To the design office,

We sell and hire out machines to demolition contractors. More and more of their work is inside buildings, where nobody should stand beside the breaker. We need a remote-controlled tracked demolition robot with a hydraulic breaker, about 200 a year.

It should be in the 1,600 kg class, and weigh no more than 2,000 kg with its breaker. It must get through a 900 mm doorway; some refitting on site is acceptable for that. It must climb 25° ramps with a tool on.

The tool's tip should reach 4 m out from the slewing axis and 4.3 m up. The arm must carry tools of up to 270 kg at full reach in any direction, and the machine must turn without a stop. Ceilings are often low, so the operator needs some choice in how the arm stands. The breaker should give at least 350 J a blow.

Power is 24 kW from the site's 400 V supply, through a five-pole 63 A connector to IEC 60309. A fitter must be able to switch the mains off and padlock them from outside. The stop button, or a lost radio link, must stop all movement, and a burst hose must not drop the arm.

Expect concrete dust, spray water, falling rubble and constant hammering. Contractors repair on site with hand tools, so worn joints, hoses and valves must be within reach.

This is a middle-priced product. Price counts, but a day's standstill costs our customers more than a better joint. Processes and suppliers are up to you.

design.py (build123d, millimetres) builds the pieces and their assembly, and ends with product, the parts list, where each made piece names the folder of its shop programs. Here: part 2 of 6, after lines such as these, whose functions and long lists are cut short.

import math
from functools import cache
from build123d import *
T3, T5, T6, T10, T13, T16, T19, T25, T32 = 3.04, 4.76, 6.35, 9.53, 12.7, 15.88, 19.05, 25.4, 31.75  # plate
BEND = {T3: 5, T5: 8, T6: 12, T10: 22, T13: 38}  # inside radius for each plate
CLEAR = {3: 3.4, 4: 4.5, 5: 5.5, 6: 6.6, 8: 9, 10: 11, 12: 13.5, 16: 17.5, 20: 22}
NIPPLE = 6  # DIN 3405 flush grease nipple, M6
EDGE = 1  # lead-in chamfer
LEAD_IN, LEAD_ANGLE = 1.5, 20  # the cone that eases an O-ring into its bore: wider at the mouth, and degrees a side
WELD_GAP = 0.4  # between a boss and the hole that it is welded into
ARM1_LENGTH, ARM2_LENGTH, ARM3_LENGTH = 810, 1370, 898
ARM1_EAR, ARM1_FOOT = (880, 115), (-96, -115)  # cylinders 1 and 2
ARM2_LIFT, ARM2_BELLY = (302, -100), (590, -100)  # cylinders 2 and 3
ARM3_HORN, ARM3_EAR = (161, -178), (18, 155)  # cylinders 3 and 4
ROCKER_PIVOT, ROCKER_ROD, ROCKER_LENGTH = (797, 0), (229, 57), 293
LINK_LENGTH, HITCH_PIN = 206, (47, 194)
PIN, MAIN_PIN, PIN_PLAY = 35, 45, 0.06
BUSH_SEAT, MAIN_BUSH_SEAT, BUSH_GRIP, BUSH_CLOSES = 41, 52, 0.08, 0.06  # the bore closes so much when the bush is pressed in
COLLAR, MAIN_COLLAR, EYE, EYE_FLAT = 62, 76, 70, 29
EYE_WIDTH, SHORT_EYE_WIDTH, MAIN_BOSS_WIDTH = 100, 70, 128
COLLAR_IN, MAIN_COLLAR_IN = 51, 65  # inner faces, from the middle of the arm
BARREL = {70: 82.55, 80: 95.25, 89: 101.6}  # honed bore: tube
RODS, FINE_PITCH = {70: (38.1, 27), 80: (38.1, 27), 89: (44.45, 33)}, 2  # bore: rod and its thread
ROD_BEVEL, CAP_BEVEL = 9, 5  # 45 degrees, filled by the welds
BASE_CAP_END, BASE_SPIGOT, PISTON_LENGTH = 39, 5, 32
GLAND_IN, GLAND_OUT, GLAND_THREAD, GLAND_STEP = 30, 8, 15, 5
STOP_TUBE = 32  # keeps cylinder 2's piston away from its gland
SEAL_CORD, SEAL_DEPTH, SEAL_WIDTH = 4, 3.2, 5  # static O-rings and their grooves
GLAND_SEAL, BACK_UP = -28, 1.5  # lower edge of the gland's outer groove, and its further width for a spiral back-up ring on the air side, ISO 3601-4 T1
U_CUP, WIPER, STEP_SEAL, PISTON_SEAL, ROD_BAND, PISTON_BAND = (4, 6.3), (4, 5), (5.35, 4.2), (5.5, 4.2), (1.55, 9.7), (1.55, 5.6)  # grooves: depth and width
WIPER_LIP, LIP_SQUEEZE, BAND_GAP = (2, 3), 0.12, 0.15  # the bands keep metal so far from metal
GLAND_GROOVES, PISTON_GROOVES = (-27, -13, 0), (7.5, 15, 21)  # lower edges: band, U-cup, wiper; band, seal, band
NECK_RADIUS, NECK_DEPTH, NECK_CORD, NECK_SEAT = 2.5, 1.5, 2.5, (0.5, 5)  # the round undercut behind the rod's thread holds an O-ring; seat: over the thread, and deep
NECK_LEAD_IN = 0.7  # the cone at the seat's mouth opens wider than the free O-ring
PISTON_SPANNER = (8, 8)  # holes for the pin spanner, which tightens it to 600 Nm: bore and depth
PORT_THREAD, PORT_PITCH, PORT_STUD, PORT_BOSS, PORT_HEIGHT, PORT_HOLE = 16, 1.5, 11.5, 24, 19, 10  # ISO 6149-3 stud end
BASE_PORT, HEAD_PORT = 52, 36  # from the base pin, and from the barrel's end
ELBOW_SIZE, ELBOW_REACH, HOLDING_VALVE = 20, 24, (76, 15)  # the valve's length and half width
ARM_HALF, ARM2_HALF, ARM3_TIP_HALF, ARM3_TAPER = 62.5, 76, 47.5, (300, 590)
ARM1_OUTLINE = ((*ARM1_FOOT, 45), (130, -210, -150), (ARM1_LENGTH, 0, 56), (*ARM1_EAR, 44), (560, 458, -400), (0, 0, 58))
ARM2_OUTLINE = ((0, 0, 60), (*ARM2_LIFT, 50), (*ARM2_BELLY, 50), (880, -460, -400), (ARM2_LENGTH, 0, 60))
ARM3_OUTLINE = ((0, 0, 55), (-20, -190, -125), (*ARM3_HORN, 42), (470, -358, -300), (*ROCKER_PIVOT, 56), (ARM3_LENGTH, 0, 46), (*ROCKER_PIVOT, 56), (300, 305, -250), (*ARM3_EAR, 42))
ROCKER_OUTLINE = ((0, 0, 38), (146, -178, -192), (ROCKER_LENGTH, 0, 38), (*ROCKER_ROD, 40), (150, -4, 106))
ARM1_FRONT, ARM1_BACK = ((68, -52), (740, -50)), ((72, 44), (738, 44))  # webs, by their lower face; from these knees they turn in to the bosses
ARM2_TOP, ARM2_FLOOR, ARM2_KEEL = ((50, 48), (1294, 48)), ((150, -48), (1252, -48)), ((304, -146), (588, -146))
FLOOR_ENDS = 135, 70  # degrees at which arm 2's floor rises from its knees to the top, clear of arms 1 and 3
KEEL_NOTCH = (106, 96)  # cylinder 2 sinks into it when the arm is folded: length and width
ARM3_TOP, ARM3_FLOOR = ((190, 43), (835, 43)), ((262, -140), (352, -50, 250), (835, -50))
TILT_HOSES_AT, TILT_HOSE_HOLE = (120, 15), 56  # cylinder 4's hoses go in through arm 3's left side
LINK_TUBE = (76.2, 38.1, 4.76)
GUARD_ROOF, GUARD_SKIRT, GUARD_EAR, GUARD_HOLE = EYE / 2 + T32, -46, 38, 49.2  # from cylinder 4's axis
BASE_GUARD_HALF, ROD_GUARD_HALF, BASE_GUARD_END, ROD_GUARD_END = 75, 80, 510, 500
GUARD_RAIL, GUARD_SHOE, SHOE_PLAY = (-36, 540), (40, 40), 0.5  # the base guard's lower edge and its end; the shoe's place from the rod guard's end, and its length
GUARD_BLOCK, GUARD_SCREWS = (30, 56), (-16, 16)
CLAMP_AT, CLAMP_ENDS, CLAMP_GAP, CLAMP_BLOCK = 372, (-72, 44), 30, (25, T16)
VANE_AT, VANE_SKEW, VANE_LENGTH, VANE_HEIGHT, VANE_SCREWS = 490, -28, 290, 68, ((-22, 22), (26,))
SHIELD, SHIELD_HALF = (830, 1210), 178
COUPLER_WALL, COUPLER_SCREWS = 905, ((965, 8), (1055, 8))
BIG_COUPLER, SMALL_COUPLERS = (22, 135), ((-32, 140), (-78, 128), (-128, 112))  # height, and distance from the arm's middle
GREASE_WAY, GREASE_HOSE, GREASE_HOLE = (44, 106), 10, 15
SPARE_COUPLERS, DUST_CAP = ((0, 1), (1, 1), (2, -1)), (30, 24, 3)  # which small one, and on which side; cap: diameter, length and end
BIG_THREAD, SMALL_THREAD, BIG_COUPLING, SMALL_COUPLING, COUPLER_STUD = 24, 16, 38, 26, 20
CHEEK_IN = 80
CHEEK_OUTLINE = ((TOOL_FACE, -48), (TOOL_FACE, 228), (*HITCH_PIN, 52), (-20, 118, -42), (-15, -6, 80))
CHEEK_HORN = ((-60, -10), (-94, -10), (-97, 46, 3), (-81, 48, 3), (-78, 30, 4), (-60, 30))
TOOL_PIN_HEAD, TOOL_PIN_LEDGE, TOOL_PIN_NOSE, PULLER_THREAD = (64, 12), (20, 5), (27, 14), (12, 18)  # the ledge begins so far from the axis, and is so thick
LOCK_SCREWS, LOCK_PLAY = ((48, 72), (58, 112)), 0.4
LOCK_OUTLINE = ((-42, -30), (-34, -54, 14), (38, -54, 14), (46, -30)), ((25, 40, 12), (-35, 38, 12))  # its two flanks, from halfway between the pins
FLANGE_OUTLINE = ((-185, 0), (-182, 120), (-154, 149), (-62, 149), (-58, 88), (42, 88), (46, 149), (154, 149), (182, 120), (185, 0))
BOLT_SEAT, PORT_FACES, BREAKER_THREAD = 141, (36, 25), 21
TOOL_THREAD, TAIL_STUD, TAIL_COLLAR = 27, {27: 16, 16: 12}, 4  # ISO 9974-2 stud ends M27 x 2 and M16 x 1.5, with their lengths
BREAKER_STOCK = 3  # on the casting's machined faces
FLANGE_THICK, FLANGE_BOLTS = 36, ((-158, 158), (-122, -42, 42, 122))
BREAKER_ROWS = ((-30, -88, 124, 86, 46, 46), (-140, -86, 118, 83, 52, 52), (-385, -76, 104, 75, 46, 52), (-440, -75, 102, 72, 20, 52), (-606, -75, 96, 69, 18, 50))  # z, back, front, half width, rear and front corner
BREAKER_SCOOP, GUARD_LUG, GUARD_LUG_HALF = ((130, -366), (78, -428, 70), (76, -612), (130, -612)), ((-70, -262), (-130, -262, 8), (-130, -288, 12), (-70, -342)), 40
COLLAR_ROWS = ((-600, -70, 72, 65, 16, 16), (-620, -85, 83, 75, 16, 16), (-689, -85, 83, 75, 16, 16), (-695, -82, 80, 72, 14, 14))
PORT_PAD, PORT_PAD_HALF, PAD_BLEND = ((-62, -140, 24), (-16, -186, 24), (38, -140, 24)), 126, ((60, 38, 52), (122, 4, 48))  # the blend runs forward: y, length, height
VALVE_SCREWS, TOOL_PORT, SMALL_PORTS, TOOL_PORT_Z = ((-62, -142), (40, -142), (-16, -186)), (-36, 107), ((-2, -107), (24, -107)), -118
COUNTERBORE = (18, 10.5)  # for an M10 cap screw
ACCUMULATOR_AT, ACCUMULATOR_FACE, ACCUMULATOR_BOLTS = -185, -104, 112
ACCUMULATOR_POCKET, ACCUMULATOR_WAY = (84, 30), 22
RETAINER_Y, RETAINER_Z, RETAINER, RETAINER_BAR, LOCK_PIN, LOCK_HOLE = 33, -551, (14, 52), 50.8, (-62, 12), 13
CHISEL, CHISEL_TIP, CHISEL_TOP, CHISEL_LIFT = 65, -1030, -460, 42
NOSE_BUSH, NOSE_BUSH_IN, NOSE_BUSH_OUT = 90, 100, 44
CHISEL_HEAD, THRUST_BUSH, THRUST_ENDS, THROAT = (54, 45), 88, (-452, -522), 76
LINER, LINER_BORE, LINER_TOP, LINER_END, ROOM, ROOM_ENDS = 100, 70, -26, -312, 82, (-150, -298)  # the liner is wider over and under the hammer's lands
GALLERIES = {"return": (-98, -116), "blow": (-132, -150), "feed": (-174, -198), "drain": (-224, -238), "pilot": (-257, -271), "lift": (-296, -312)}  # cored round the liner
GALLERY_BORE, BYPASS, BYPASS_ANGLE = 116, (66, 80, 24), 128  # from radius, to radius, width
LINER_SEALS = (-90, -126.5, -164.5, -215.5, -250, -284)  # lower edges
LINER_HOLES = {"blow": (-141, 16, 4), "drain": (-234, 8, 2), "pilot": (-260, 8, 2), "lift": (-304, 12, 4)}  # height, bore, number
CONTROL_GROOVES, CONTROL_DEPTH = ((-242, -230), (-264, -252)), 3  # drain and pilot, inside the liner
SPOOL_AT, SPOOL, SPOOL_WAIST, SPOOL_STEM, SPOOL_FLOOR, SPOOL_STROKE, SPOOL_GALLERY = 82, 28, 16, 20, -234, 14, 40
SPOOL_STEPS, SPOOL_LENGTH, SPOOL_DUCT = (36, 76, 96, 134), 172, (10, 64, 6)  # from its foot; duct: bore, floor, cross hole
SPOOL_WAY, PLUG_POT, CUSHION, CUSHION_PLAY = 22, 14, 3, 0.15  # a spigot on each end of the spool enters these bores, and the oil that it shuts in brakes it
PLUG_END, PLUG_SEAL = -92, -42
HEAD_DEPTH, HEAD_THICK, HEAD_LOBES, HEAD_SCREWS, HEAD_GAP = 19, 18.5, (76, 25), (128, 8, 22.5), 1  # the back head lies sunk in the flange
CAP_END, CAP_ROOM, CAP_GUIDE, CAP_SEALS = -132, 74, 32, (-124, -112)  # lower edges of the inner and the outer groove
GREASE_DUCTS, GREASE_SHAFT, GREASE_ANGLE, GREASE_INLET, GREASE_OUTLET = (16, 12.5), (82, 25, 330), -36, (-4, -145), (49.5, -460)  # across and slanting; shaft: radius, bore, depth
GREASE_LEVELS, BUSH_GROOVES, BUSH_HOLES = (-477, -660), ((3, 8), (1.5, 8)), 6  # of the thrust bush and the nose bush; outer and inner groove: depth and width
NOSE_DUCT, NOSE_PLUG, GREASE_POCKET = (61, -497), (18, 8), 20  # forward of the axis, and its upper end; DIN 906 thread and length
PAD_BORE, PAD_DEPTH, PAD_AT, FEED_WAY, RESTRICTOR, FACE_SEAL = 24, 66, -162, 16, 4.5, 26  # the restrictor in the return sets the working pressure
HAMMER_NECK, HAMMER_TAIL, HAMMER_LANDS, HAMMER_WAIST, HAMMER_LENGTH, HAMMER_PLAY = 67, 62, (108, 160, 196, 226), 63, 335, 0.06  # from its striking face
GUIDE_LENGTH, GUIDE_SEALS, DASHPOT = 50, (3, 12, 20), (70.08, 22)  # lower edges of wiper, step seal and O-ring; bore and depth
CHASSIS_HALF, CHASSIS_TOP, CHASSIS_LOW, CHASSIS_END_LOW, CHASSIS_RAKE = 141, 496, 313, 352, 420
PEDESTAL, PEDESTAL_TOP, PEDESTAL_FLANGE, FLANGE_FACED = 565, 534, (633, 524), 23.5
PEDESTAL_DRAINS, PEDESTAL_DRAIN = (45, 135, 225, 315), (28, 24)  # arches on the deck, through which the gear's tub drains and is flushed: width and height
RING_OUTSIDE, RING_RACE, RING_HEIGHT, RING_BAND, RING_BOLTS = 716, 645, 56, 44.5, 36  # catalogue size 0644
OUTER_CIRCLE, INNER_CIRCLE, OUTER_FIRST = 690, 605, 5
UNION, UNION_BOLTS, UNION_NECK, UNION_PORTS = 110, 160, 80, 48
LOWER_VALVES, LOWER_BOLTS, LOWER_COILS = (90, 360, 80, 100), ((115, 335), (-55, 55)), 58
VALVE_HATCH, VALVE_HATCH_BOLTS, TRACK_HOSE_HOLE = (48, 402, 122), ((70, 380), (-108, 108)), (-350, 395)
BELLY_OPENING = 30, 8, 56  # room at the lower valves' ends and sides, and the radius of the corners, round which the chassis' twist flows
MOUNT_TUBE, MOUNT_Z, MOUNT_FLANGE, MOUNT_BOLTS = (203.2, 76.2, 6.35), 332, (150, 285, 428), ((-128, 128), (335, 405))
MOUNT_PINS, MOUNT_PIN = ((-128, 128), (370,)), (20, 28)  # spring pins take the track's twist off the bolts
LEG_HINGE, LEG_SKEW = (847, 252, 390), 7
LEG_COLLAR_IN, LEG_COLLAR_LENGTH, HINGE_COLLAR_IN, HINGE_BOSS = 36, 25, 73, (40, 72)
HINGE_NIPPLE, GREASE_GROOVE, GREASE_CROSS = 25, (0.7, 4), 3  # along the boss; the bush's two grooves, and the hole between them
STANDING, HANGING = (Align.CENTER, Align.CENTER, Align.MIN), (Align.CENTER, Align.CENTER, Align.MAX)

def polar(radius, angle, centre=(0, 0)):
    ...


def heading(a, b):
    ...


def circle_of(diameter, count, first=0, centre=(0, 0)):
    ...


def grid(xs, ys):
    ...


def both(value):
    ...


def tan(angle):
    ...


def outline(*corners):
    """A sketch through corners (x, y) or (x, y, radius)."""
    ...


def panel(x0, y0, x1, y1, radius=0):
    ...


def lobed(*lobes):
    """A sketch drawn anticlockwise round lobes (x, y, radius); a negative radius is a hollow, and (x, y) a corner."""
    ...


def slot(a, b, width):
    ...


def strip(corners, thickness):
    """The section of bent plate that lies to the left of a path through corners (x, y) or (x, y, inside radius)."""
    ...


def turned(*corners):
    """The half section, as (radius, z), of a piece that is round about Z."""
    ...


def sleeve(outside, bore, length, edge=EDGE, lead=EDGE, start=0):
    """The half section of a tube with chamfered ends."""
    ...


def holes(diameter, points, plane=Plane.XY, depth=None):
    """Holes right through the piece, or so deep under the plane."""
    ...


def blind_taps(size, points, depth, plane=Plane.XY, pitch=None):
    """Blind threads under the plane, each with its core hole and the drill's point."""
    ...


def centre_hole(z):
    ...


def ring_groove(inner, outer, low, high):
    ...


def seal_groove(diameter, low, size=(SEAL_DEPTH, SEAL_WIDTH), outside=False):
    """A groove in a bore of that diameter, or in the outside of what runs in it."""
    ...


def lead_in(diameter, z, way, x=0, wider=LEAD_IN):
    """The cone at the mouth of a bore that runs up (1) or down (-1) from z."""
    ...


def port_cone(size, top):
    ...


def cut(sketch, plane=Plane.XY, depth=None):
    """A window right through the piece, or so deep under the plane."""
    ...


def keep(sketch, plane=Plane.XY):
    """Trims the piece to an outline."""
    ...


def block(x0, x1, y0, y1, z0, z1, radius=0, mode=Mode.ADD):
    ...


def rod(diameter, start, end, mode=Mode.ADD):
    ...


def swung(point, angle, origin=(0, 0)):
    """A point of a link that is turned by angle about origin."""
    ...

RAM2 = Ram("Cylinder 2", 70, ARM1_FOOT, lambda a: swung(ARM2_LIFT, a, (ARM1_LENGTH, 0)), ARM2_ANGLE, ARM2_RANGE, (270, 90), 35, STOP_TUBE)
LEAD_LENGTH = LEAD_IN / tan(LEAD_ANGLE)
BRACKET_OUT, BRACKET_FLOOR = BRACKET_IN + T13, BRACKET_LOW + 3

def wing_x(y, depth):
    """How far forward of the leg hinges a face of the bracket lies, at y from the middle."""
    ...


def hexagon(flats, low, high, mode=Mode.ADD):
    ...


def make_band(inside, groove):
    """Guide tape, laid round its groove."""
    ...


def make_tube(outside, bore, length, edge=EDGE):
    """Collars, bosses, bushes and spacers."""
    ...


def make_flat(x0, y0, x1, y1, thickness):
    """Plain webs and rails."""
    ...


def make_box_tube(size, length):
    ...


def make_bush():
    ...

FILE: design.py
def make_hinge_boss(nipple=True):
    """Its grease hole looks toward the middle of the machine."""
    with BuildPart() as boss:
        revolve(sleeve(COLLAR, BUSH_SEAT, HINGE_BOSS[1] - HINGE_BOSS[0]))
        if nipple:
            rod(NIPPLE, (0, 0, HINGE_NIPPLE), (-COLLAR, 0, HINGE_NIPPLE), Mode.SUBTRACT)
    return boss.part


def make_hinge_bush():
    """Grease runs round it in one groove, through the wall, and round the pin in the other."""
    middle = HINGE_NIPPLE - EDGE
    with BuildPart() as bush:
        add(make_bush())
        seal_groove(BUSH_SEAT + BUSH_GRIP, middle - GREASE_GROOVE[1] / 2, GREASE_GROOVE, outside=True)
        seal_groove(PIN + BUSH_CLOSES, middle - GREASE_GROOVE[1] / 2, GREASE_GROOVE)
        rod(GREASE_CROSS, (0, 0, middle), (0, BUSH_SEAT, middle), Mode.SUBTRACT)
    return bush.part


def make_eye(width, nipple=180):
    """A cross tube with a flat, toward +X, on which the rod, the cap or the link's tube is welded. nipple: the angle of its grease hole."""
    with BuildPart() as eye:
        revolve(sleeve(EYE, BUSH_SEAT, width, start=-width / 2))
        block(EYE_FLAT, EYE, -EYE, EYE, -width, width, mode=Mode.SUBTRACT)
        rod(NIPPLE, (0, 0, 0), (*polar(EYE, nipple), 0), Mode.SUBTRACT)
    return eye.part


# ---------------------------------------------------------------- Cylinders, each piece along Z from the base

def port_places(ram):
    """Where each port sits on the barrel; its Z points outward."""
    stations = BASE_PORT, ram.barrel_end - HEAD_PORT
    return [Pos(0, 0, z) * Rot(0, 0, angle) * Rot(0, -90, 0) * Pos(0, 0, ram.tube / 2) for z, angle in zip(stations, (-a for a in ram.ports))]


def make_barrel(ram, ports=True):
    r, bore, thread, end = ram.tube / 2, ram.bore / 2, (ram.bore + GLAND_STEP) / 2, ram.barrel_end
    relief = end - GLAND_THREAD
    with BuildPart() as barrel:
        revolve(turned((bore, BASE_CAP_END), (r, BASE_CAP_END), (r, end), (thread, end), (thread, relief), (thread + 0.3, relief), (thread + 0.3, relief - 4), (bore + 1, relief - 4), (bore, relief - 6)))
        for place in port_places(ram) if ports else ():
            holes(PORT_HOLE, [(0, 0)], Plane(place), 12)
    return barrel.part


def make_rod(ram, neck=True):
    """Hard-chromed bar; z = 0 is the shoulder that the piston is screwed against."""
    r, thread, tip, end = ram.rod / 2, ram.thread / 2, 3 - PISTON_LENGTH, ram.rod_length
    middle = thread - NECK_DEPTH + NECK_RADIUS
    with BuildPart() as bar:
        revolve(turned((0, tip), (thread - 1.5, tip), (thread, tip + 1.5), (thread, -NECK_RADIUS), (middle, -NECK_RADIUS), (middle, 0), (r - 0.5, 0), (r, 2), (r, end - ROD_BEVEL), (r - ROD_BEVEL, end), (0, end)))
        if neck:
            with Locations((0, 0, -NECK_RADIUS)):
                Torus(middle, NECK_RADIUS, mode=Mode.SUBTRACT)
    return bar.part


def make_base_cap(bore):
    r, spigot = BARREL[bore] / 2 - 0.5, bore / 2 - 0.1
    with BuildPart() as cap:
        revolve(turned((0, EYE_FLAT), (r - 11, EYE_FLAT), (r, EYE_FLAT + 4), (r, BASE_CAP_END - CAP_BEVEL), (r - CAP_BEVEL, BASE_CAP_END), (spigot, BASE_CAP_END), (spigot, BASE_CAP_END + BASE_SPIGOT - EDGE),
                       (spigot - EDGE, BASE_CAP_END + BASE_SPIGOT), (0, BASE_CAP_END + BASE_SPIGOT)))
    return cap.part


def make_piston(bore, spanner=True):
    """Its seal lies between two guide bands."""
    r, thread, (over, seat) = bore / 2 - BAND_GAP, RODS[bore][1], NECK_SEAT
    with BuildPart() as piston:
        revolve(turned((thread / 2, 0), (r - 2, 0), (r - 2, 4), (r, 6), (r, PISTON_LENGTH - 4), (r - 2, PISTON_LENGTH - 2), (r - 2, PISTON_LENGTH), (thread / 2, PISTON_LENGTH)))
        for low, groove in zip(PISTON_GROOVES, (PISTON_BAND, PISTON_SEAL, PISTON_BAND)):
            seal_groove(bore, low, groove, outside=True)
        holes(thread + 2 * over, [(0, 0)], Plane.XY.offset(PISTON_LENGTH), seat)
        lead_in(thread + 2 * over, PISTON_LENGTH, -1, wider=NECK_LEAD_IN)
        if spanner:
            holes(PISTON_SPANNER[0], circle_of((bore + thread) / 2 - 2, 2, 90), Plane((0, 0, 0), z_dir=(0, 0, -1)), PISTON_SPANNER[1])
    return piston.part


def make_stop_tube():
    return make_tube(50, RAM2.rod - 0.05, STOP_TUBE)


def gland_spanner_holes(bore):
    return circle_of((BARREL[bore] + RODS[bore][0]) / 2 + 2, 2, 90)


def make_gland(bore, spanner=True):
    """Screwed into the barrel's end, which lies at z = 0. A groove outside takes the O-ring and its back-up ring; three inside take the guide band, the U-cup and the wiper."""
    r, thread, rim, bar = bore / 2 - 0.05, (bore + GLAND_STEP) / 2, BARREL[bore] / 2, RODS[bore][0]
    guide = bar / 2 + BAND_GAP
    with BuildPart() as gland:
        revolve(turned((guide + EDGE, -GLAND_IN), (r - 0.5, -GLAND_IN), (r, 0.5 - GLAND_IN), (r, -18), (thread - 1.5, -18), (thread, -16.5), (thread, -4), (thread - 1.5, -4), (thread - 1.5, 0),
                       (rim, 0), (rim, GLAND_OUT - EDGE), (rim - EDGE, GLAND_OUT), (guide, GLAND_OUT), (guide, EDGE - GLAND_IN)))
        seal_groove(bore, GLAND_SEAL, (SEAL_DEPTH, SEAL_WIDTH + BACK_UP), outside=True)
        for low, groove in zip(GLAND_GROOVES, (ROD_BAND, U_CUP, WIPER)):
            seal_groove(bar, low, groove)
        holes(bar + 2 * WIPER_LIP[0], [(0, 0)], Plane.XY.offset(GLAND_OUT), WIPER_LIP[1])
        if spanner:
            holes(6, gland_spanner_holes(bore), Plane.XY.offset(GLAND_OUT), 4)
    return gland.part


def make_back_up_ring(bore):
    return make_band(bore - 2 * SEAL_DEPTH, (SEAL_DEPTH, BACK_UP))


def make_port():
    r, spigot = PORT_BOSS / 2, PORT_HOLE / 2 - 0.1
    with BuildPart() as port:
        revolve(turned((3, -3), (spigot, -3), (spigot, 0), (r, 0), (r, PORT_HEIGHT - EDGE), (r - EDGE, PORT_HEIGHT), (3, PORT_HEIGHT)))
        blind_taps(PORT_THREAD, [(0, 0)], PORT_STUD + 1.5, Plane.XY.offset(PORT_HEIGHT), PORT_PITCH)
        port_cone(PORT_THREAD, PORT_HEIGHT)
    return port.part


def make_elbow():
    """Swivel elbow; the hose leaves along X."""
    with BuildPart() as elbow:
        Cylinder(PORT_THREAD / 2, PORT_STUD, align=HANGING)
        hexagon(ELBOW_SIZE, 0, 6)
        Cylinder(ELBOW_SIZE / 2 - 1, ELBOW_SIZE + 2, align=STANDING)
        rod(15, (0, 0, 14), (ELBOW_REACH, 0, 14))
    return elbow.part


def make_holding_valve():
    """A counterbalance cartridge in its block, on a banjo bolt; the block lies along X, close over the barrel."""
    length, half = HOLDING_VALVE
    with BuildPart() as valve:
        Cylinder(PORT_THREAD / 2, PORT_STUD, align=HANGING)
        block(-half, length - 12, -half, half, 0, 16, 4)
        block(half + 1, length - 12, -half, half, -14, 16, 4)
        hexagon(ELBOW_SIZE, 16, ELBOW_SIZE + 2)
        rod(22, (length - 12, 0, 1), (length, 0, 1))
    return valve.part


# ---------------------------------------------------------------- Arm

def make_arm_one_side():
    with BuildPart() as side:
        extrude(lobed(*ARM1_OUTLINE), T10)
        holes(MAIN_COLLAR + WELD_GAP, [(0, 0), (ARM1_LENGTH, 0)])
        holes(COLLAR + WELD_GAP, [ARM1_EAR, ARM1_FOOT])
    return side.part


def make_web(ends, half):
    """A flat web between two side plates, lying along X."""
    return make_flat(0, T10 - half, math.dist(*ends), half - T10, T6)


def make_bent_web(knees, ends, half):
    """A web whose turned-in ends shut the box, so that it carries the slew's twist right up to the pivots."""
    with BuildPart() as web:
        extrude(strip([ends[0], *[(*knee, BEND[T6]) for knee in knees], ends[1]], T6), half - T10, both=True)
    return web.part


def make_arm_one_web(knees):
    """Each end stands square on its boss. A gap in the last seam vents the box, and is welded shut when it is cold."""
    ends = [polar(MAIN_COLLAR / 2, heading(boss, knee), boss) for boss, knee in zip([(0, 0), (ARM1_LENGTH, 0)], knees)]
    return make_bent_web(knees, ends, ARM_HALF)


def make_arm_one_front():
    return make_arm_one_web(ARM1_FRONT)


def make_arm_one_back():
    return make_arm_one_web(ARM1_BACK)


def make_arm_two_side():
    with BuildPart() as side:
        extrude(lobed(*ARM2_OUTLINE), T10)
        holes(MAIN_COLLAR + WELD_GAP, [(0, 0), (ARM2_LENGTH, 0)])
        holes(COLLAR + WELD_GAP, [ARM2_LIFT, ARM2_BELLY])
        holes(8, grid([CLAMP_AT], CLAMP_ENDS) + list(COUPLER_SCREWS))
    return side.part


def vane_screws():
    return [swung(point, 90 + VANE_SKEW) for point in grid(*VANE_SCREWS)]


def make_arm_two_top():
    with BuildPart() as web:
        add(make_web(ARM2_TOP, ARM2_HALF))
        holes(6, [(VANE_AT - ARM2_TOP[0][0] + x, y) for x, y in vane_screws()])
    return web.part


def make_arm_two_floor():
    """Each end meets the top with its inner edge, which leaves a vee for the weld."""
    slopes = [polar(1, angle) for angle in FLOOR_ENDS]
    lengths = [(ARM2_TOP[0][1] - ARM2_FLOOR[0][1] - T6 * abs(run)) / rise for run, rise in slopes]
    return make_bent_web(ARM2_FLOOR, list(map(polar, lengths, FLOOR_ENDS, ARM2_FLOOR)), ARM2_HALF)


def make_arm_two_keel():
    length, width = KEEL_NOTCH
    with BuildPart() as keel:
        add(make_web(ARM2_KEEL, ARM2_HALF))
        cut(slot((0, 0), (length - width / 2, 0), width))
    return keel.part


def arm_three_plan():
    """The inner face of arm 3's side, seen from above."""
    return (-100, ARM_HALF - T10), (ARM3_TAPER[0], ARM_HALF - T10, BEND[T10]), (ARM3_TAPER[1], ARM3_TIP_HALF - T10, BEND[T10]), (1000, ARM3_TIP_HALF - T10)


def make_arm_three_side(hand):
    with BuildPart() as side:
        extrude(Plane.XZ * strip(arm_three_plan(), T10), 400, both=True)
        keep(lobed(*ARM3_OUTLINE))
        holes(MAIN_COLLAR + WELD_GAP, [(0, 0)])
        holes(COLLAR + WELD_GAP, [ARM3_HORN, ARM3_EAR])
        holes(EYE + WELD_GAP, [ROCKER_PIVOT, (ARM3_LENGTH, 0)])
        if hand < 0:
            holes(TILT_HOSE_HOLE, [TILT_HOSES_AT])
            mirror(about=Plane.XY, mode=Mode.REPLACE)
    return side.part


def make_arm_three_web(path):
    edge = [(x, z - 0.15) for x, z, *_ in arm_three_plan()]
    with BuildPart() as web:
        extrude(strip(path, T6), ARM_HALF, both=True)
        keep(outline(*edge, *[(x, -z) for x, z in edge[::-1]]), Plane.XZ)
    return web.part


def make_arm_three_top():
    return make_arm_three_web(ARM3_TOP)


def make_arm_three_floor():
    with BuildPart() as floor:
        add(make_arm_three_web(ARM3_FLOOR))
        holes(20, [(ROCKER_PIVOT[0], 0)], Plane.XZ)  # for the grease gun
    return floor.part


def make_rocker():
    with BuildPart() as rocker:
        extrude(lobed(*ROCKER_OUTLINE), T19)
        holes(PIN, [(0, 0), ROCKER_ROD, (ROCKER_LENGTH, 0)])
    return rocker.part


def make_rocker_tie():
    with BuildPart() as tie:
        Cylinder(T32 / 2, 2 * COLLAR_IN)
    return tie.part


def make_link_tube():
    return make_box_tube(LINK_TUBE, LINK_LENGTH - 2 * EYE_FLAT)


def channel(half, roof, skirt, thickness):
    """The section of a guard, open downward; roof is the height of its inner face."""
    return Plane.ZY * strip([(thickness - half, skirt), (thickness - half, roof, BEND[thickness]), (half - thickness, roof, BEND[thickness]), (half - thickness, skirt)], thickness)


def make_base_guard():
    """The inner half of cylinder 4's sliding guard, in the cylinder's side view. Its straight lower edges are the rails of the outer half."""
    rail, end = GUARD_RAIL
    with BuildPart() as guard:
        extrude(channel(BASE_GUARD_HALF, GUARD_ROOF, -60, T3), 600, both=True)
        keep(outline((-36, 90), (-36, GUARD_ROOF - 12), (-44, 20, 20), (-40, -34, 30), (40, -38, 12), (70, -8, 20), (120, rail, 20), (end, rail, 4), (end, rail + 14, 8), (BASE_GUARD_END, 30, 8), (BASE_GUARD_END, 90)))
        holes(GUARD_HOLE, [(0, 0)])
        holes(CLEAR[8], grid([0], GUARD_SCREWS), Plane.XZ)
    return guard.part


def make_rod_guard():
    """The outer half, drawn from the rod's pin."""
    with BuildPart() as guard:
        extrude(channel(ROD_GUARD_HALF, GUARD_ROOF + T3 + 0.2, -60, T3), 600, both=True)
        keep(outline((-ROD_GUARD_END, 90), (-ROD_GUARD_END, 0, 8), (30 - ROD_GUARD_END, GUARD_SKIRT, 12), (-150, GUARD_SKIRT, 8), (-138, -22, 8), (-70, -22, 20), (-20, -44, 30), (GUARD_EAR + 4, -36, 34), (GUARD_EAR + 4, 22, 26),
                     (-62, GUARD_ROOF - 8, 6), (-62, 90)))
        holes(GUARD_HOLE, [(0, 0)])
    return guard.part


def make_guard_shoe():
    """Welded inside the rod guard, under the base guard's edge: the guard slides, but cannot swing open."""
    start = GUARD_SHOE[0] - ROD_GUARD_END
    return make_flat(start, GUARD_SKIRT, start + GUARD_SHOE[1], GUARD_RAIL[0] - SHOE_PLAY, T6)


def make_guard_block():
    """Welded on cylinder 4's base eye; it stands along Z."""
    with BuildPart() as post:
        extrude(panel(-GUARD_BLOCK[0] / 2, -GUARD_BLOCK[1] / 2, GUARD_BLOCK[0] / 2, GUARD_BLOCK[1] / 2, 3), T32)
        blind_taps(8, grid([0], GUARD_SCREWS), 16, Plane.XY.offset(T32))
    return post.part


def make_hose_clamp():
    with BuildPart() as clamp:
        extrude(panel(-CLAMP_BLOCK[0] / 2, CLAMP_ENDS[0] - 12, CLAMP_BLOCK[0] / 2, CLAMP_ENDS[1] + 12, 4), T6)
        holes(CLEAR[8], grid([0], CLAMP_ENDS))
    return clamp.part


def make_clamp_spacer():
    x, y = CLAMP_BLOCK[0] / 2, CLAMP_BLOCK[1] / 2
    with BuildPart() as spacer:
        block(-x, x, -y, y, 0, CLAMP_GAP)
        holes(CLEAR[8], [(0, 0)])
    return spacer.part


def make_vane():
    """The upright strip on arm 2's back, with its foot."""
    lift, shoulder = ARM2_OUTLINE[0][2] + 2 - ARM2_TOP[0][1] - T6, BEND[T5] + T5 + 1
    with BuildPart() as vane:
        extrude(Plane.YZ * strip([(0, VANE_HEIGHT + lift), (0, 0, BEND[T5]), (40, 0)], T5), VANE_LENGTH / 2, both=True)
        keep(outline((-42, -5), (42, -5), (42, shoulder, 4), (VANE_LENGTH / 2, shoulder, 4), (VANE_LENGTH / 2, VANE_HEIGHT + lift - 4, 4), (-VANE_LENGTH / 2, VANE_HEIGHT + lift - 4, 4), (-VANE_LENGTH / 2, shoulder, 4), (-42, shoulder, 4)), Plane.XZ)
        holes(CLEAR[6], grid(*VANE_SCREWS))
    return vane.part


def make_shield():
    with BuildPart() as shield:
        extrude(panel(SHIELD[0], -SHIELD_HALF, SHIELD[1], SHIELD_HALF, 12), T5)
    return shield.part


def make_coupler_bracket(hand):
    """An angle on arm 2's side: one leg is bolted on, the other carries the quick couplings."""
    top, wall = ARM2_OUTLINE[0][2], Plane.ZY.offset(-COUPLER_WALL)
    with BuildPart() as bracket:
        extrude(Plane.XZ * strip([(COUPLER_WALL, SHIELD_HALF - 8), (COUPLER_WALL, ARM2_HALF, BEND[T6]), (1100, ARM2_HALF)], T6), 200, both=True)
        keep(outline((850, top), (850, -155), (COUPLER_WALL + 40, -155, 8), (1000, -40, 20), (1085, -22, 12), (1085, top)))
        keep(outline((0, top), (0, -160), (130, -160, 14), (SHIELD_HALF - 10, -40, 30), (SHIELD_HALF - 10, top)), wall)
        holes(CLEAR[8], COUPLER_SCREWS)
        holes(BIG_THREAD, [BIG_COUPLER[::-1]], wall)
        holes(SMALL_THREAD, [c[::-1] for c in SMALL_COUPLERS], wall)
        holes(GREASE_HOLE, [GREASE_WAY[::-1]], wall)
        if hand < 0:
            mirror(about=Plane.XY, mode=Mode.REPLACE)
    return bracket.part


def make_coupler(thread, size, spare=False):
    """A flat-face quick coupling with its bulkhead stud and both hose tails; of a spare one, only the fixed half."""
    r = size / 2
    with BuildPart() as coupler:
        revolve(turned((0, -70), (0.36 * thread, -70), (0.42 * thread, -66), (0.42 * thread, -COUPLER_STUD), (thread / 2, -COUPLER_STUD), (thread / 2, 0), (0.7 * r, 0), (0.7 * r, 1.3 * size), (r, 1.4 * size), (r, 2.3 * size), (0.85 * r, 2.35 * size), (0.85 * r, 2.5 * size),
                       (r, 2.55 * size), (r, 3 * size), (0.7 * r, 3.1 * size), (0.7 * r, 3.9 * size), (0.62 * r, 3.9 * size), (0.62 * r, 5 * size), (0, 5 * size)))
        hexagon(0.82 * size, 0, 0.5 * size)
        hexagon(0.82 * size, 3.3 * size, 3.8 * size)
        if spare:
            split(bisect_by=Plane.XY.offset(3 * size), keep=Keep.BOTTOM)
    return coupler.part


def make_dust_cap():
    """z = 0 is the coupling's face."""
    (outside, length, end), grip = DUST_CAP, SMALL_COUPLING / 2 - 0.2
    with BuildPart() as cap:
        revolve(turned((0, 0), (grip, 0), (grip, end - length), (outside / 2, end - length), (outside / 2, end, 3), (0, end)))
    return cap.part


# ---------------------------------------------------------------- Hitch and breaker

def make_hitch_cheek():
    with BuildPart() as cheek:
        extrude(lobed(*CHEEK_OUTLINE), T19)
        extrude(outline(*CHEEK_HORN), T19)
        holes(PIN, [(0, 0), HITCH_PIN])
        holes(12, LOCK_SCREWS)
    return cheek.part


PIN_LINE = Pos(HITCH_PIN[0] / 2, HITCH_PIN[1] / 2) * Rot(0, 0, heading((0, 0), HITCH_PIN))
LOCK_REACH, LOCK_REBATE = [math.hypot(*HITCH_PIN) / 2 - r - LOCK_PLAY for r in (TOOL_PIN_LEDGE[0], TOOL_PIN_HEAD[0] / 2)]


def lock_screws():
    return [tuple((PIN_LINE.inverse() * Pos(*point)).position)[:2] for point in LOCK_SCREWS]


def make_hitch_lock():
    """X runs from pin to pin. Its ends lie on the ledges of their heads, and keep them from turning or coming out."""
    (under, over), half = LOCK_OUTLINE, 18
    with BuildPart() as lock:
        extrude(outline((-LOCK_REACH, -half, 4), *under, (LOCK_REACH, -half, 4), (LOCK_REACH, half, 4), *over, (-LOCK_REACH, half, 4)), T16)
        holes(CLEAR[12], lock_screws())
        for way in both(1):
            block(way * LOCK_REBATE, way * 100, -100, 100, 0, TOOL_PIN_LEDGE[1] + LOCK_PLAY, mode=Mode.SUBTRACT)
    return lock.part


def make_pin_spacer():
    """Welded inside a cheek and bored with it, so that it carries the pin close to the eye."""
    return make_tube(56, PIN, CHEEK_IN - EYE_WIDTH / 2 - 0.5)


def flange_outline(extra=0):
    half = [(x + math.copysign(extra, x) * (abs(x) > 100), y + extra * (y > 100), 8) for x, y in FLANGE_OUTLINE[1:-1]]
    return outline(*half, *[(x, -y, r) for x, y, r in half[::-1]])


def make_tool_plate():
    with BuildPart() as plate:
        extrude(flange_outline(8), T13)
        holes(CLEAR[16], grid(*FLANGE_BOLTS))
    return plate.part


def breaker_section(z, back, front, half, rear_corner, front_corner):
    """The flanks lean away from the parting at y = 0."""
    lean = half * tan(2)
    return Plane.XY.offset(z) * outline((back, 0), (back + lean, -half, rear_corner), (front - lean, -half, front_corner), (front, 0), (front - lean, half, front_corner), (back + lean, half, rear_corner))

def breaker_casting(stock=0):
    """The body as it is cast, with stock on the faces that are machined. z = 0 is the top of its flange."""
    reach, (low, *nose), seat = 200, COLLAR_ROWS[-1], ACCUMULATOR_FACE
    with BuildPart() as body:
        extrude(outline(*[(x, y, 8 * bool(y)) for x, y in FLANGE_OUTLINE], *[(x, -y, 8) for x, y in FLANGE_OUTLINE[-2:0:-1]]), 60, both=True)
        keep(outline((0, -FLANGE_THICK - 5), (reach, -FLANGE_THICK - 1), (reach, stock * 0.6), (0, stock * 1.9), (-reach, stock * 0.6), (-reach, -FLANGE_THICK - 1)), Plane.YZ)
        loft([breaker_section(*row) for row in BREAKER_ROWS], ruled=True)
        loft([Plane.XZ.offset(y) * Pos(-abs(y) * tan(2), 0) * outline(*BREAKER_SCOOP) for y in (-100, 0, 100)], ruled=True, mode=Mode.SUBTRACT)
        loft([breaker_section(*row) for row in COLLAR_ROWS + ((low - 2 * stock, *nose),) * bool(stock)], ruled=True)
        for way in both(1):
            extrude(Plane.XZ * lobed(*[(x, z, r + 6) for x, z, r in PORT_PAD]), PORT_PAD_HALF + stock, dir=(0, way, 0), taper=3)
            extrude(Plane.XZ * lobed((LOCK_PIN[0] - 2, RETAINER_Z, 26), (-30, RETAINER_Z - 40, 12), (-30, RETAINER_Z + 50, 12)), BREAKER_ROWS[-1][3] - 4, dir=(0, way, 0), taper=3)
            extrude(Plane.XZ * outline(*GUARD_LUG), GUARD_LUG_HALF, dir=(0, way, 0), taper=3)
            x, z, _ = PORT_PAD[-1]
            loft([Plane.XZ.offset(way * y) * slot((x, z), (x + length, z), height) for y, length, height in PAD_BLEND], ruled=True)
        revolve(Pos(0, 0, ACCUMULATOR_AT) * outline((0, 0), (0, 78), (-70, 78), (seat, 72), *[(seat - 2 * stock, 71)] * bool(stock), (seat - 2 * stock, 0)), Axis((0, 0, ACCUMULATOR_AT), (1, 0, 0)))
        if stock:
            cut(outline((0, low - 1.6 * stock), (90, low - stock), (90, low - 20), (-90, low - 20), (-90, low - stock)), Plane.YZ)
            cut(outline((seat - 1.6 * stock, 0), (seat - stock, 90), (seat - 20, 90), (seat - 20, -90), (seat - stock, -90)), Plane.XY.offset(ACCUMULATOR_AT + 75), 150)
    return body.part


BREAKER_LOW, LINER_SEAT, STRIKE = COLLAR_ROWS[-1][0], LINER_END - GUIDE_LENGTH, CHISEL_TOP + CHISEL_LIFT
HAMMER_TRAVEL = LINER_END - DASHPOT[1] - HAMMER_LANDS[0] - STRIKE, CAP_END - HAMMER_LANDS[-1] - STRIKE  # from the blow to the dashpot's floor, and to the cap
RETAINER_REST = RETAINER_Z - (RETAINER[1] - RETAINER_BAR) / 2  # the bars lie on the lower ends of their slots
BREAKER_PORTS = (TOOL_THREAD, FINE_PITCH, BREAKER_THREAD - 2, PORT_FACES[0], grid(TOOL_PORT[:1], both(TOOL_PORT[1]))), (SMALL_THREAD, PORT_PITCH, BREAKER_THREAD, PORT_FACES[1], SMALL_PORTS)
LINER_MOUTHS = [(-HEAD_DEPTH, -1)] + [mouth for top, bottom in GALLERIES.values() for mouth in ((top, 1), (bottom, -1))]  # every edge that the liner's O-rings pass, going in or coming out
NOSE_FACE = Plane((0, 0, BREAKER_LOW), (1, 0, 0), (0, 0, -1))
PORT_WAYS = ((TOOL_PORT[0], -TOOL_PORT[1]), FEED_WAY), (TOOL_PORT, RESTRICTOR)  # the feed is on the right
HEAD_SEAT, GREASE_AXIS = Plane.XY.offset(-HEAD_DEPTH), polar(GREASE_SHAFT[0], GREASE_ANGLE)
ACCUMULATOR_SEAT = Plane((ACCUMULATOR_FACE, 0, ACCUMULATOR_AT), (0, 0, 1), (-1, 0, 0))
ACCUMULATOR_FLOOR = ACCUMULATOR_SEAT.offset(-ACCUMULATOR_POCKET[1])
PAD_SEATS = [Plane((TOOL_PORT[0], way * PORT_PAD_HALF, PAD_AT), (0, 0, 1), (0, way, 0)) for way in both(1)]
GREASE_SEATS = Plane((GREASE_INLET[0], -PORT_PAD_HALF, GREASE_INLET[1]), (0, 0, 1), (0, -1, 0)), Plane((*GREASE_AXIS, -HEAD_DEPTH))
FACE_SEALS, FACE_SEAL_SEAT = (*PAD_SEATS, ACCUMULATOR_FLOOR, *GREASE_SEATS), FACE_SEAL + 2 * SEAL_CORD


def grease_ducts():
    """Grease and flushing air pass from the small ports down the shaft in the body's front to the thrust bush, round its groove, and on to the nose bush: start, end and bore of each hole."""
    (_, bore, depth), (cross, slanting), (x, top) = GREASE_SHAFT, GREASE_DUCTS, NOSE_DUCT
    mouth, crossing, foot = GREASE_SEATS[0].origin, Vector(*GREASE_AXIS, GREASE_INLET[1]), Vector(*GREASE_AXIS, 8 - depth)
    throat = Vector(*polar(GREASE_OUTLET[0], GREASE_ANGLE), GREASE_OUTLET[1])
    return ((GREASE_SEATS[1].origin, Vector(*GREASE_AXIS, -depth), bore), (mouth + (mouth - crossing) * 0.06, crossing, cross), (throat + (throat - foot) * 0.05, foot, slanting),
            (Vector(x, 0, BREAKER_LOW), Vector(x, 0, top), NOSE_PLUG[0] - PORT_PITCH))


def head_outline(gap=0):
    big, small = HEAD_LOBES
    return lobed((0, 0, big + gap), (*GREASE_AXIS, small + gap), (SPOOL_AT, 0, small + gap))


def breaker_core(reach):
    """The cored bore, reaching so far out of both ends. Its galleries have windows to the spool, a by-pass on each side joins those that share the feed or the return, and the grease's pockets end behind the bushes."""
    land, throat, nose, step = LINER / 2 - BREAKER_STOCK, THROAT / 2, THRUST_BUSH / 2 - BREAKER_STOCK, LINER_SEAT + BREAKER_STOCK
    (near, far, width), (x, z) = BYPASS, GREASE_OUTLET
    with BuildPart() as core:
        revolve(turned((0, reach), (land, reach), (land, step), (throat, step), (throat, THRUST_ENDS[0] - BREAKER_STOCK), (nose, THRUST_ENDS[0] - BREAKER_STOCK), (nose, BREAKER_LOW - reach), (0, BREAKER_LOW - reach)))
        for top, bottom in GALLERIES.values():
            rod(GALLERY_BORE, (0, 0, bottom), (0, 0, top))
        for name, size in ("return", SPOOL_GALLERY), ("blow", SPOOL_GALLERY), ("feed", SPOOL_GALLERY), ("pilot", SPOOL):
            top, bottom = GALLERIES[name]
            extrude(Plane.XY.offset(bottom) * slot((0, 0), (SPOOL_AT, 0), size), top - bottom)
        for way, top, names in (-1, PAD_AT, ("feed", "lift")), (1, GALLERIES["return"][0], ("return", "drain")):
            section = lambda start, z: Pos(0, 0, z) * Rot(0, 0, way * BYPASS_ANGLE) * panel(start, -width / 2, far, width / 2, 6)
            extrude(section(near, GALLERIES[names[1]][1]), top - GALLERIES[names[1]][1])
            for upper, lower in map(GALLERIES.get, names):
                extrude(section(0, lower), upper - lower)
        extrude(Rot(0, 0, GREASE_ANGLE) * (Plane.XZ * outline((x - 20, z + 5), (x + 9, z - 2), (x - 3, z - 52), (x - 20, z - 52))), 9, both=True)  # gives the slanting duct's drill a square start
        extrude(Plane.YZ * slot((0, GREASE_LEVELS[0]), (0, NOSE_DUCT[1]), GREASE_POCKET), NOSE_DUCT[0] - 3, dir=(1, 0, 0))
        rod(GREASE_POCKET, (0, 0, GREASE_LEVELS[1]), (NOSE_DUCT[0] - 3, 0, GREASE_LEVELS[1]))
    return core.part


def make_breaker_body():
    reach = (RETAINER[1] - RETAINER[0]) / 2
    with BuildPart() as body:
        add(breaker_casting())
        add(breaker_core(1), mode=Mode.SUBTRACT)
        holes(LINER, [(0, 0)], depth=-LINER_SEAT)
        cut(head_outline(HEAD_GAP), depth=HEAD_DEPTH)
        blind_taps(10, circle_of(*HEAD_SCREWS), BREAKER_THREAD, HEAD_SEAT)
        holes(SPOOL, [(SPOOL_AT, 0)], depth=-SPOOL_FLOOR)
        holes(SPOOL_WAY, [(SPOOL_AT, 0)], depth=-sum(GALLERIES["pilot"]) / 2)
        lead_in(SPOOL, -HEAD_DEPTH, -1, SPOOL_AT)
        for z, way in LINER_MOUTHS:
            lead_in(LINER, z, way)
        for size, top in zip((THRUST_BUSH, NOSE_BUSH), THRUST_ENDS):
            holes(size, [(0, 0)], Plane.XY.offset(top), top - BREAKER_LOW)
        holes(CLEAR[16], grid(*FLANGE_BOLTS), depth=FLANGE_THICK + 5)
        for way in both(1):
            block(way * BOLT_SEAT, way * 200, -200, 200, -FLANGE_THICK - 8, -FLANGE_THICK, mode=Mode.SUBTRACT)
        for y in both(RETAINER_Y):
            cut(slot((y, RETAINER_Z - reach), (y, RETAINER_Z + reach), RETAINER[0]), Plane.YZ)
        holes(LOCK_PIN[1], [(LOCK_PIN[0], RETAINER_REST)], Plane.XZ)
        blind_taps(10, VALVE_SCREWS, BREAKER_THREAD, Plane.XZ.offset(PORT_PAD_HALF))
        blind_taps(10, [(x, -z) for x, z in VALVE_SCREWS], BREAKER_THREAD, Plane((0, PORT_PAD_HALF, 0), (1, 0, 0), (0, 1, 0)))
        for size, pitch, depth, face, points in BREAKER_PORTS:
            holes(face, points, Plane.XY.offset(TOOL_PORT_Z + 10), 10)
            blind_taps(size, points, depth, Plane.XY.offset(TOOL_PORT_Z), pitch)
        for point, bore in PORT_WAYS:
            holes(bore, [point], Plane.XY.offset(TOOL_PORT_Z), TOOL_PORT_Z - PAD_AT)
        blind_taps(10, circle_of(ACCUMULATOR_BOLTS, 6), BREAKER_THREAD, ACCUMULATOR_SEAT)
        holes(ACCUMULATOR_POCKET[0], [(0, 0)], ACCUMULATOR_SEAT, ACCUMULATOR_POCKET[1])
        holes(ACCUMULATOR_WAY, [(0, 0)], ACCUMULATOR_SEAT, -ACCUMULATOR_FACE - LINER / 2)
        for seat in PAD_SEATS:
            holes(PAD_BORE, [(0, 0)], seat, PAD_DEPTH)
        for seat in FACE_SEALS:
            holes(FACE_SEAL_SEAT, [(0, 0)], seat, SEAL_DEPTH)
        holes(NOSE_PLUG[0], [(NOSE_DUCT[0], 0)], NOSE_FACE, NOSE_PLUG[1] + 3)
        for start, end, bore in grease_ducts():
            rod(bore, start, end, Mode.SUBTRACT)
            revolve(Plane(end, z_dir=end - start).location * turned((0, 0), (bore / 2, 0), (0, bore / 2 / tan(59))), Axis(end, end - start), mode=Mode.SUBTRACT)
    return body.part


def make_back_head():
    """Shuts the liner, its cap and the spool's plug into the body, so that the breaker is a closed unit."""
    with BuildPart() as head:
        extrude(head_outline(), HEAD_THICK)
        holes(CLEAR[10], circle_of(*HEAD_SCREWS))
        holes(COUNTERBORE[0], circle_of(*HEAD_SCREWS), Plane.XY.offset(HEAD_THICK), COUNTERBORE[1])
    return head.part


def make_valve_cover(hand):
    """The heads of its two upper screws are sunk."""
    with BuildPart() as cover:
        extrude(lobed(*[(x, z, r - 4) for x, z, r in PORT_PAD]), T16)
        holes(CLEAR[10], VALVE_SCREWS)
        holes(COUNTERBORE[0], VALVE_SCREWS[:2], Plane.XY.offset(T16), COUNTERBORE[1])
        if hand < 0:
            mirror(about=Plane.XY, mode=Mode.REPLACE)
    return cover.part


def make_spool(ducts=True):
    """z = 0 is its foot, under which the pilot gallery presses. The duct leads the feed from the lower waist to the top of the stem."""
    (land, waist, stem), (foot, low, high, neck), top = [d / 2 for d in (SPOOL - 0.03, SPOOL_WAIST, SPOOL_STEM - 0.03)], SPOOL_STEPS, SPOOL_LENGTH
    (bore, floor, cross), (lower, upper), end = SPOOL_DUCT, [(d - CUSHION_PLAY) / 2 for d in (SPOOL_WAY, PLUG_POT)], SPOOL_LENGTH + CUSHION
    with BuildPart() as spool:
        revolve(turned((0, -CUSHION), (lower - 0.5, -CUSHION), (lower, 0.5 - CUSHION), (lower, 0), (land - 0.5, 0), (land, 0.5), (land, foot), (waist, foot), (waist, low), (land, low), (land, high), (waist, high),
                       (waist, neck), (stem, neck), (stem, top - 0.5), (stem - 0.5, top), (upper, top), (upper, end - 0.5), (upper - 0.5, end), (0, end)))
        holes(bore, [(0, 0)], Plane.XY.offset(end), end - floor)
        if ducts:
            holes(cross, [(0, floor + cross / 2 + 1)], Plane.XZ)
    return spool.part


def make_spool_plug():
    """Its blind bore guides the spool's stem, and ends in its upper dashpot and stop."""
    r, bore, floor = SPOOL / 2 - 0.03, SPOOL_STEM / 2, SPOOL_FLOOR + SPOOL_LENGTH + SPOOL_STROKE
    with BuildPart() as plug:
        revolve(turned((bore + EDGE, PLUG_END), (r - EDGE, PLUG_END), (r, PLUG_END + EDGE), (r, -HEAD_DEPTH - EDGE), (r - EDGE, -HEAD_DEPTH), (0, -HEAD_DEPTH), (0, floor), (bore, floor), (bore, PLUG_END + EDGE)))
        holes(PLUG_POT, [(0, 0)], Plane.XY.offset(floor + CUSHION + 1), CUSHION + 1)
        seal_groove(SPOOL, PLUG_SEAL, outside=True)
    return plug.part


def make_accumulator():
    """The oil side of its shell lies in the body's pocket."""
    (pocket, depth), way = ACCUMULATOR_POCKET, ACCUMULATOR_WAY / 2
    with BuildPart() as shell:
        revolve(turned((0, 4 - depth), (way, 4 - depth), (way, -depth), (pocket / 2 - 0.3, -depth, 3), (pocket / 2 - 0.3, 0), (70, 0), (70, 14), (44, 14), (42, 34, 14), (0, 40)))
        holes(CLEAR[10], circle_of(ACCUMULATOR_BOLTS, 6))
    return shell.part


def make_liner():
    (upper, lower), r, bore, room = ROOM_ENDS, LINER / 2 - 0.03, LINER_BORE / 2, ROOM / 2
    with BuildPart() as liner:
        revolve(turned((room + EDGE, LINER_END), (r - EDGE, LINER_END), (r, LINER_END + EDGE), (r, LINER_TOP - EDGE), (r - EDGE, LINER_TOP), (room + LEAD_IN, LINER_TOP), (room, LINER_TOP - LEAD_LENGTH),
                       (room, upper), (bore + EDGE, upper), (bore, upper - EDGE), (bore, lower + EDGE), (bore + EDGE, lower), (room, lower), (room, LINER_END + EDGE)))
        for low in LINER_SEALS:
            seal_groove(LINER, low, outside=True)
        for low, high in CONTROL_GROOVES:
            seal_groove(LINER_BORE, low, (CONTROL_DEPTH, high - low))
        for z, size, count in LINER_HOLES.values():
            for plane in (Plane.XZ, Plane.YZ)[:count // 2]:
                holes(size, [(0, z)], plane)
    return liner.part


def make_liner_cap():
    """Closes the room over the hammer and guides its tail, which works in the shut room under the back head."""
    r, spigot, room, bore, top = LINER / 2 - 0.05, ROOM / 2 - 0.05, CAP_ROOM / 2, HAMMER_TAIL / 2, -HEAD_DEPTH
    with BuildPart() as cap:
        revolve(turned((bore + EDGE, CAP_END), (spigot - EDGE, CAP_END), (spigot, CAP_END + EDGE), (spigot, LINER_TOP), (r, LINER_TOP), (r, top - EDGE), (r - EDGE, top),
                       (room, top), (room, CAP_END + CAP_GUIDE + room - bore), (bore, CAP_END + CAP_GUIDE), (bore, CAP_END + EDGE)))
        seal_groove(HAMMER_TAIL, CAP_SEALS[0], STEP_SEAL)
        seal_groove(ROOM, CAP_SEALS[1], outside=True)
    return cap.part


def make_hammer_guide():
    """Closes the liner's foot and guides the hammer's neck. On a blank blow the land traps oil in its dashpot, and stops just short of the floor."""
    r, bore, pot, floor, top = LINER / 2 - 0.03, HAMMER_NECK / 2, DASHPOT[0] / 2, GUIDE_LENGTH - DASHPOT[1], GUIDE_LENGTH
    with BuildPart() as guide:
        revolve(turned((bore, 0), (r - EDGE, 0), (r, EDGE), (r, top - EDGE), (r - EDGE, top), (pot + 0.3, top), (pot, top - 0.3), (pot, floor), (bore, floor)))
        seal_groove(HAMMER_NECK, GUIDE_SEALS[0], WIPER)
        holes(HAMMER_NECK + 2 * WIPER_LIP[0], [(0, 0)], Plane.XY.offset(WIPER_LIP[1]), WIPER_LIP[1])
        seal_groove(HAMMER_NECK, GUIDE_SEALS[1], STEP_SEAL)
        seal_groove(LINER, GUIDE_SEALS[2], outside=True)
    return guide.part


def make_hammer():
    """The breaker's piston; z = 0 is its striking face. Its lands seal by their fit, and the waist between them works the spool."""
    (neck, land, tail), (low, lower, upper, high) = [(d - HAMMER_PLAY) / 2 for d in (HAMMER_NECK, LINER_BORE, HAMMER_TAIL)], HAMMER_LANDS
    with BuildPart() as hammer:
        revolve(turned((0, 0), (neck - 3, 0), (neck, 3), (neck, low), (land - 0.3, low), (land, low + 0.3), (land, high - EDGE), (land - EDGE, high), (tail, high),
                       (tail, HAMMER_LENGTH - 3), (tail - 3, HAMMER_LENGTH), (0, HAMMER_LENGTH)))
        ring_groove(HAMMER_WAIST / 2, LINER_BORE, lower, upper)
        centre_hole(HAMMER_LENGTH)
    return hammer.part


def grease_grooves(outside, z, cross):
    """Grease runs round a chisel's bush in one groove, through four holes, and round the chisel in the other."""
    for size, groove in zip((outside, CHISEL), BUSH_GROOVES):
        seal_groove(size, z - groove[1] / 2, groove, size > CHISEL)
    for plane in (Plane.XZ, Plane.YZ) if cross else ():
        holes(BUSH_HOLES, [(0, z)], plane)


def make_thrust_bush(cross=True):
    """Guides the chisel's upper end; the arm presses the chisel's shoulder against its cone, close over the grease groove."""
    (top, low), r, bore, head = THRUST_ENDS, (THRUST_BUSH + BUSH_GRIP) / 2, CHISEL / 2, CHISEL_HEAD[0] / 2 + 0.5
    seat = STRIKE - CHISEL_HEAD[1] - 0.5
    with BuildPart() as bush:
        revolve(turned((bore + EDGE, low), (r - EDGE, low), (r, low + EDGE), (r, top - 2), (r - EDGE, top), (head + EDGE, top), (head, top - EDGE), (head, seat), (bore, seat + head - bore), (bore, low + EDGE)))
        grease_grooves(2 * r, GREASE_LEVELS[0], cross)
    return bush.part


def make_nose_bush(cross=True):
    r, bore = (NOSE_BUSH + BUSH_GRIP) / 2, CHISEL / 2
    with BuildPart() as bush:
        revolve(turned((bore + EDGE, -NOSE_BUSH_OUT), (r + 1, -NOSE_BUSH_OUT), (r + 5, 4 - NOSE_BUSH_OUT), (r + 5, 0), (r, 0), (r, NOSE_BUSH_IN - 3), (r - EDGE, NOSE_BUSH_IN - 1), (bore + EDGE, NOSE_BUSH_IN - 1), (bore, NOSE_BUSH_IN - 2), (bore, EDGE - NOSE_BUSH_OUT)))
        grease_grooves(2 * r, GREASE_LEVELS[1] - BREAKER_LOW, cross)
    return bush.part


CHISEL_NOTCH = T13 + 0.7
NOTCH_ENDS = RETAINER_REST + (RETAINER_BAR - CHISEL_NOTCH) / 2, RETAINER_REST - RETAINER_BAR / 2 - CHISEL_LIFT  # centres; the lower end never reaches its bar


def chisel_notch(way):
    return slot(*[(way * RETAINER_Y, z) for z in NOTCH_ENDS], CHISEL_NOTCH)


def make_chisel(notches=True):
    r, head, shoulder = CHISEL / 2 - 0.15, CHISEL_HEAD[0] / 2, CHISEL_TOP - CHISEL_HEAD[1]
    with BuildPart() as chisel:
        revolve(turned((0, CHISEL_TIP), (16, CHISEL_TIP), (r, CHISEL_TIP + 58), (r, shoulder + head - r), (head, shoulder), (head, CHISEL_TOP - 2), (head - 2, CHISEL_TOP), (0, CHISEL_TOP)))
        centre_hole(CHISEL_TOP)
        for way in both(1) if notches else ():
            cut(chisel_notch(way), Plane.YZ)
    return chisel.part


RETAINER_ENDS = LOCK_PIN[0] - 18, 60


def make_retainer():
    """Round-edged flat bar along Z. It only keeps the chisel from falling out, and the lock pin's hole leaves it free to bed in its slot."""
    reach = (RETAINER_BAR - T13) / 2
    with BuildPart() as bar:
        extrude(Plane.XY.offset(RETAINER_ENDS[0]) * slot((-reach, 0), (reach, 0), T13), RETAINER_ENDS[1] - RETAINER_ENDS[0])
        holes(LOCK_HOLE, [(0, LOCK_PIN[0])], Plane.XZ)
    return bar.part


def make_spring_pin(size, length):
    """ISO 8752, as it sits in its hole."""
    with BuildPart() as pin:
        revolve(sleeve(size, 0.6 * size, length, lead=0.2))
        block(0, size, -0.5, 0.5, 0, length, mode=Mode.SUBTRACT)
    return pin.part


def make_hose_tail(thread, size):
    """A straight stud with its sealing collar and its swaged hose end."""
    with BuildPart() as tail:
        Cylinder(thread / 2, TAIL_STUD[thread], align=HANGING)
        Cylinder(size / 2 - 0.05, TAIL_COLLAR, align=STANDING)
        hexagon(size, TAIL_COLLAR, 14)
        Cylinder(size / 2 - 2, 55, align=STANDING)
        hexagon(size, 19, 31)
    return tail.part


def make_socket_plug(thread, length, key):
    """z = 0 is its outer face."""
    with BuildPart() as plug:
        Cylinder(thread / 2, length, align=HANGING)
        hexagon(key, -length / 2, 0, Mode.SUBTRACT)
    return plug.part


# ---------------------------------------------------------------- Chassis and slew, in machine coordinates

def chassis_end(y):
    return LEG_HINGE[0] + wing_x(y, -BRACKET_OUT)


def make_chassis_side():
    end, top = chassis_end(CHASSIS_HALF - T13), CHASSIS_TOP - T10
    with BuildPart() as side:
        extrude(outline((-end, top), (-end, CHASSIS_END_LOW), (-CHASSIS_RAKE, CHASSIS_LOW, 200), (CHASSIS_RAKE, CHASSIS_LOW, 200), (end, CHASSIS_END_LOW), (end, top)), T13)
        holes(16, grid(*MOUNT_BOLTS))
        holes(MOUNT_PIN[0], grid(*MOUNT_PINS))
        holes(60, [TRACK_HOSE_HOLE])
    return side.part


def make_chassis_deck():
    tip, corner = chassis_end(0) - 0.5, chassis_end(CHASSIS_HALF) - 0.2
    with BuildPart() as deck:
        extrude(outline((-tip, 0), (-corner, -CHASSIS_HALF), (corner, -CHASSIS_HALF), (tip, 0), (corner, CHASSIS_HALF), (-corner, CHASSIS_HALF)), T10)
        Cylinder(PEDESTAL / 2 + 10, T10, align=STANDING)
        holes(UNION + 2, [(0, 0)])
        holes(8, circle_of(UNION_BOLTS, 4, 45))
    return deck.part


BELLY_LOW = CHASSIS_LOW + 4


def make_chassis_belly():
    end, rise = chassis_end(0) - 3, CHASSIS_END_LOW + 4
    (x0, x1, half, _), (along, aside, radius) = LOWER_VALVES, BELLY_OPENING
    with BuildPart() as belly:
        extrude(Plane.XZ * strip([(-end, rise), (-CHASSIS_RAKE, BELLY_LOW, BEND[T10]), (CHASSIS_RAKE, BELLY_LOW, BEND[T10]), (end, rise)], T10), CHASSIS_HALF - T13, both=True)
        cut(panel(x0 - along, -half - aside, x1 + along, half + aside, radius))
        holes(CLEAR[8], grid(*VALVE_HATCH_BOLTS))
    return belly.part


def make_valve_hatch():
    """The valves of the tracks and outriggers stand on it, and drop out with it."""
    x0, x1, half = VALVE_HATCH
    with BuildPart() as hatch:
        extrude(panel(x0, -half, x1, half, 16), T6)
        holes(CLEAR[10], grid(*LOWER_BOLTS))
        holes(CLEAR[8], grid(*VALVE_HATCH_BOLTS))
    return hatch.part


def make_pedestal():
    width, height = PEDESTAL_DRAIN
    with BuildPart() as ring:
        revolve(Rot(0, 0, 0.1) * turned((PEDESTAL / 2 - T10, 0), (PEDESTAL / 2, 0), (PEDESTAL / 2, PEDESTAL_TOP - CHASSIS_TOP), (PEDESTAL / 2 - T10, PEDESTAL_TOP - CHASSIS_TOP)), revolution_arc=359.8)
        for angle in PEDESTAL_DRAINS:
            cut(slot((0, -width), (0, height - width / 2), width), Plane((*polar(PEDESTAL, angle), 0), (*polar(1, angle + 90), 0), (*polar(1, angle), 0)), PEDESTAL)
    return ring.part


def make_pedestal_flange():
    """The inner ring's seat, faced after welding."""
    with BuildPart() as flange:
        Cylinder(PEDESTAL_FLANGE[0] / 2, FLANGE_FACED, align=STANDING)
        holes(PEDESTAL_FLANGE[1], [(0, 0)])
        holes(12, circle_of(INNER_CIRCLE, RING_BOLTS))
    return flange.part
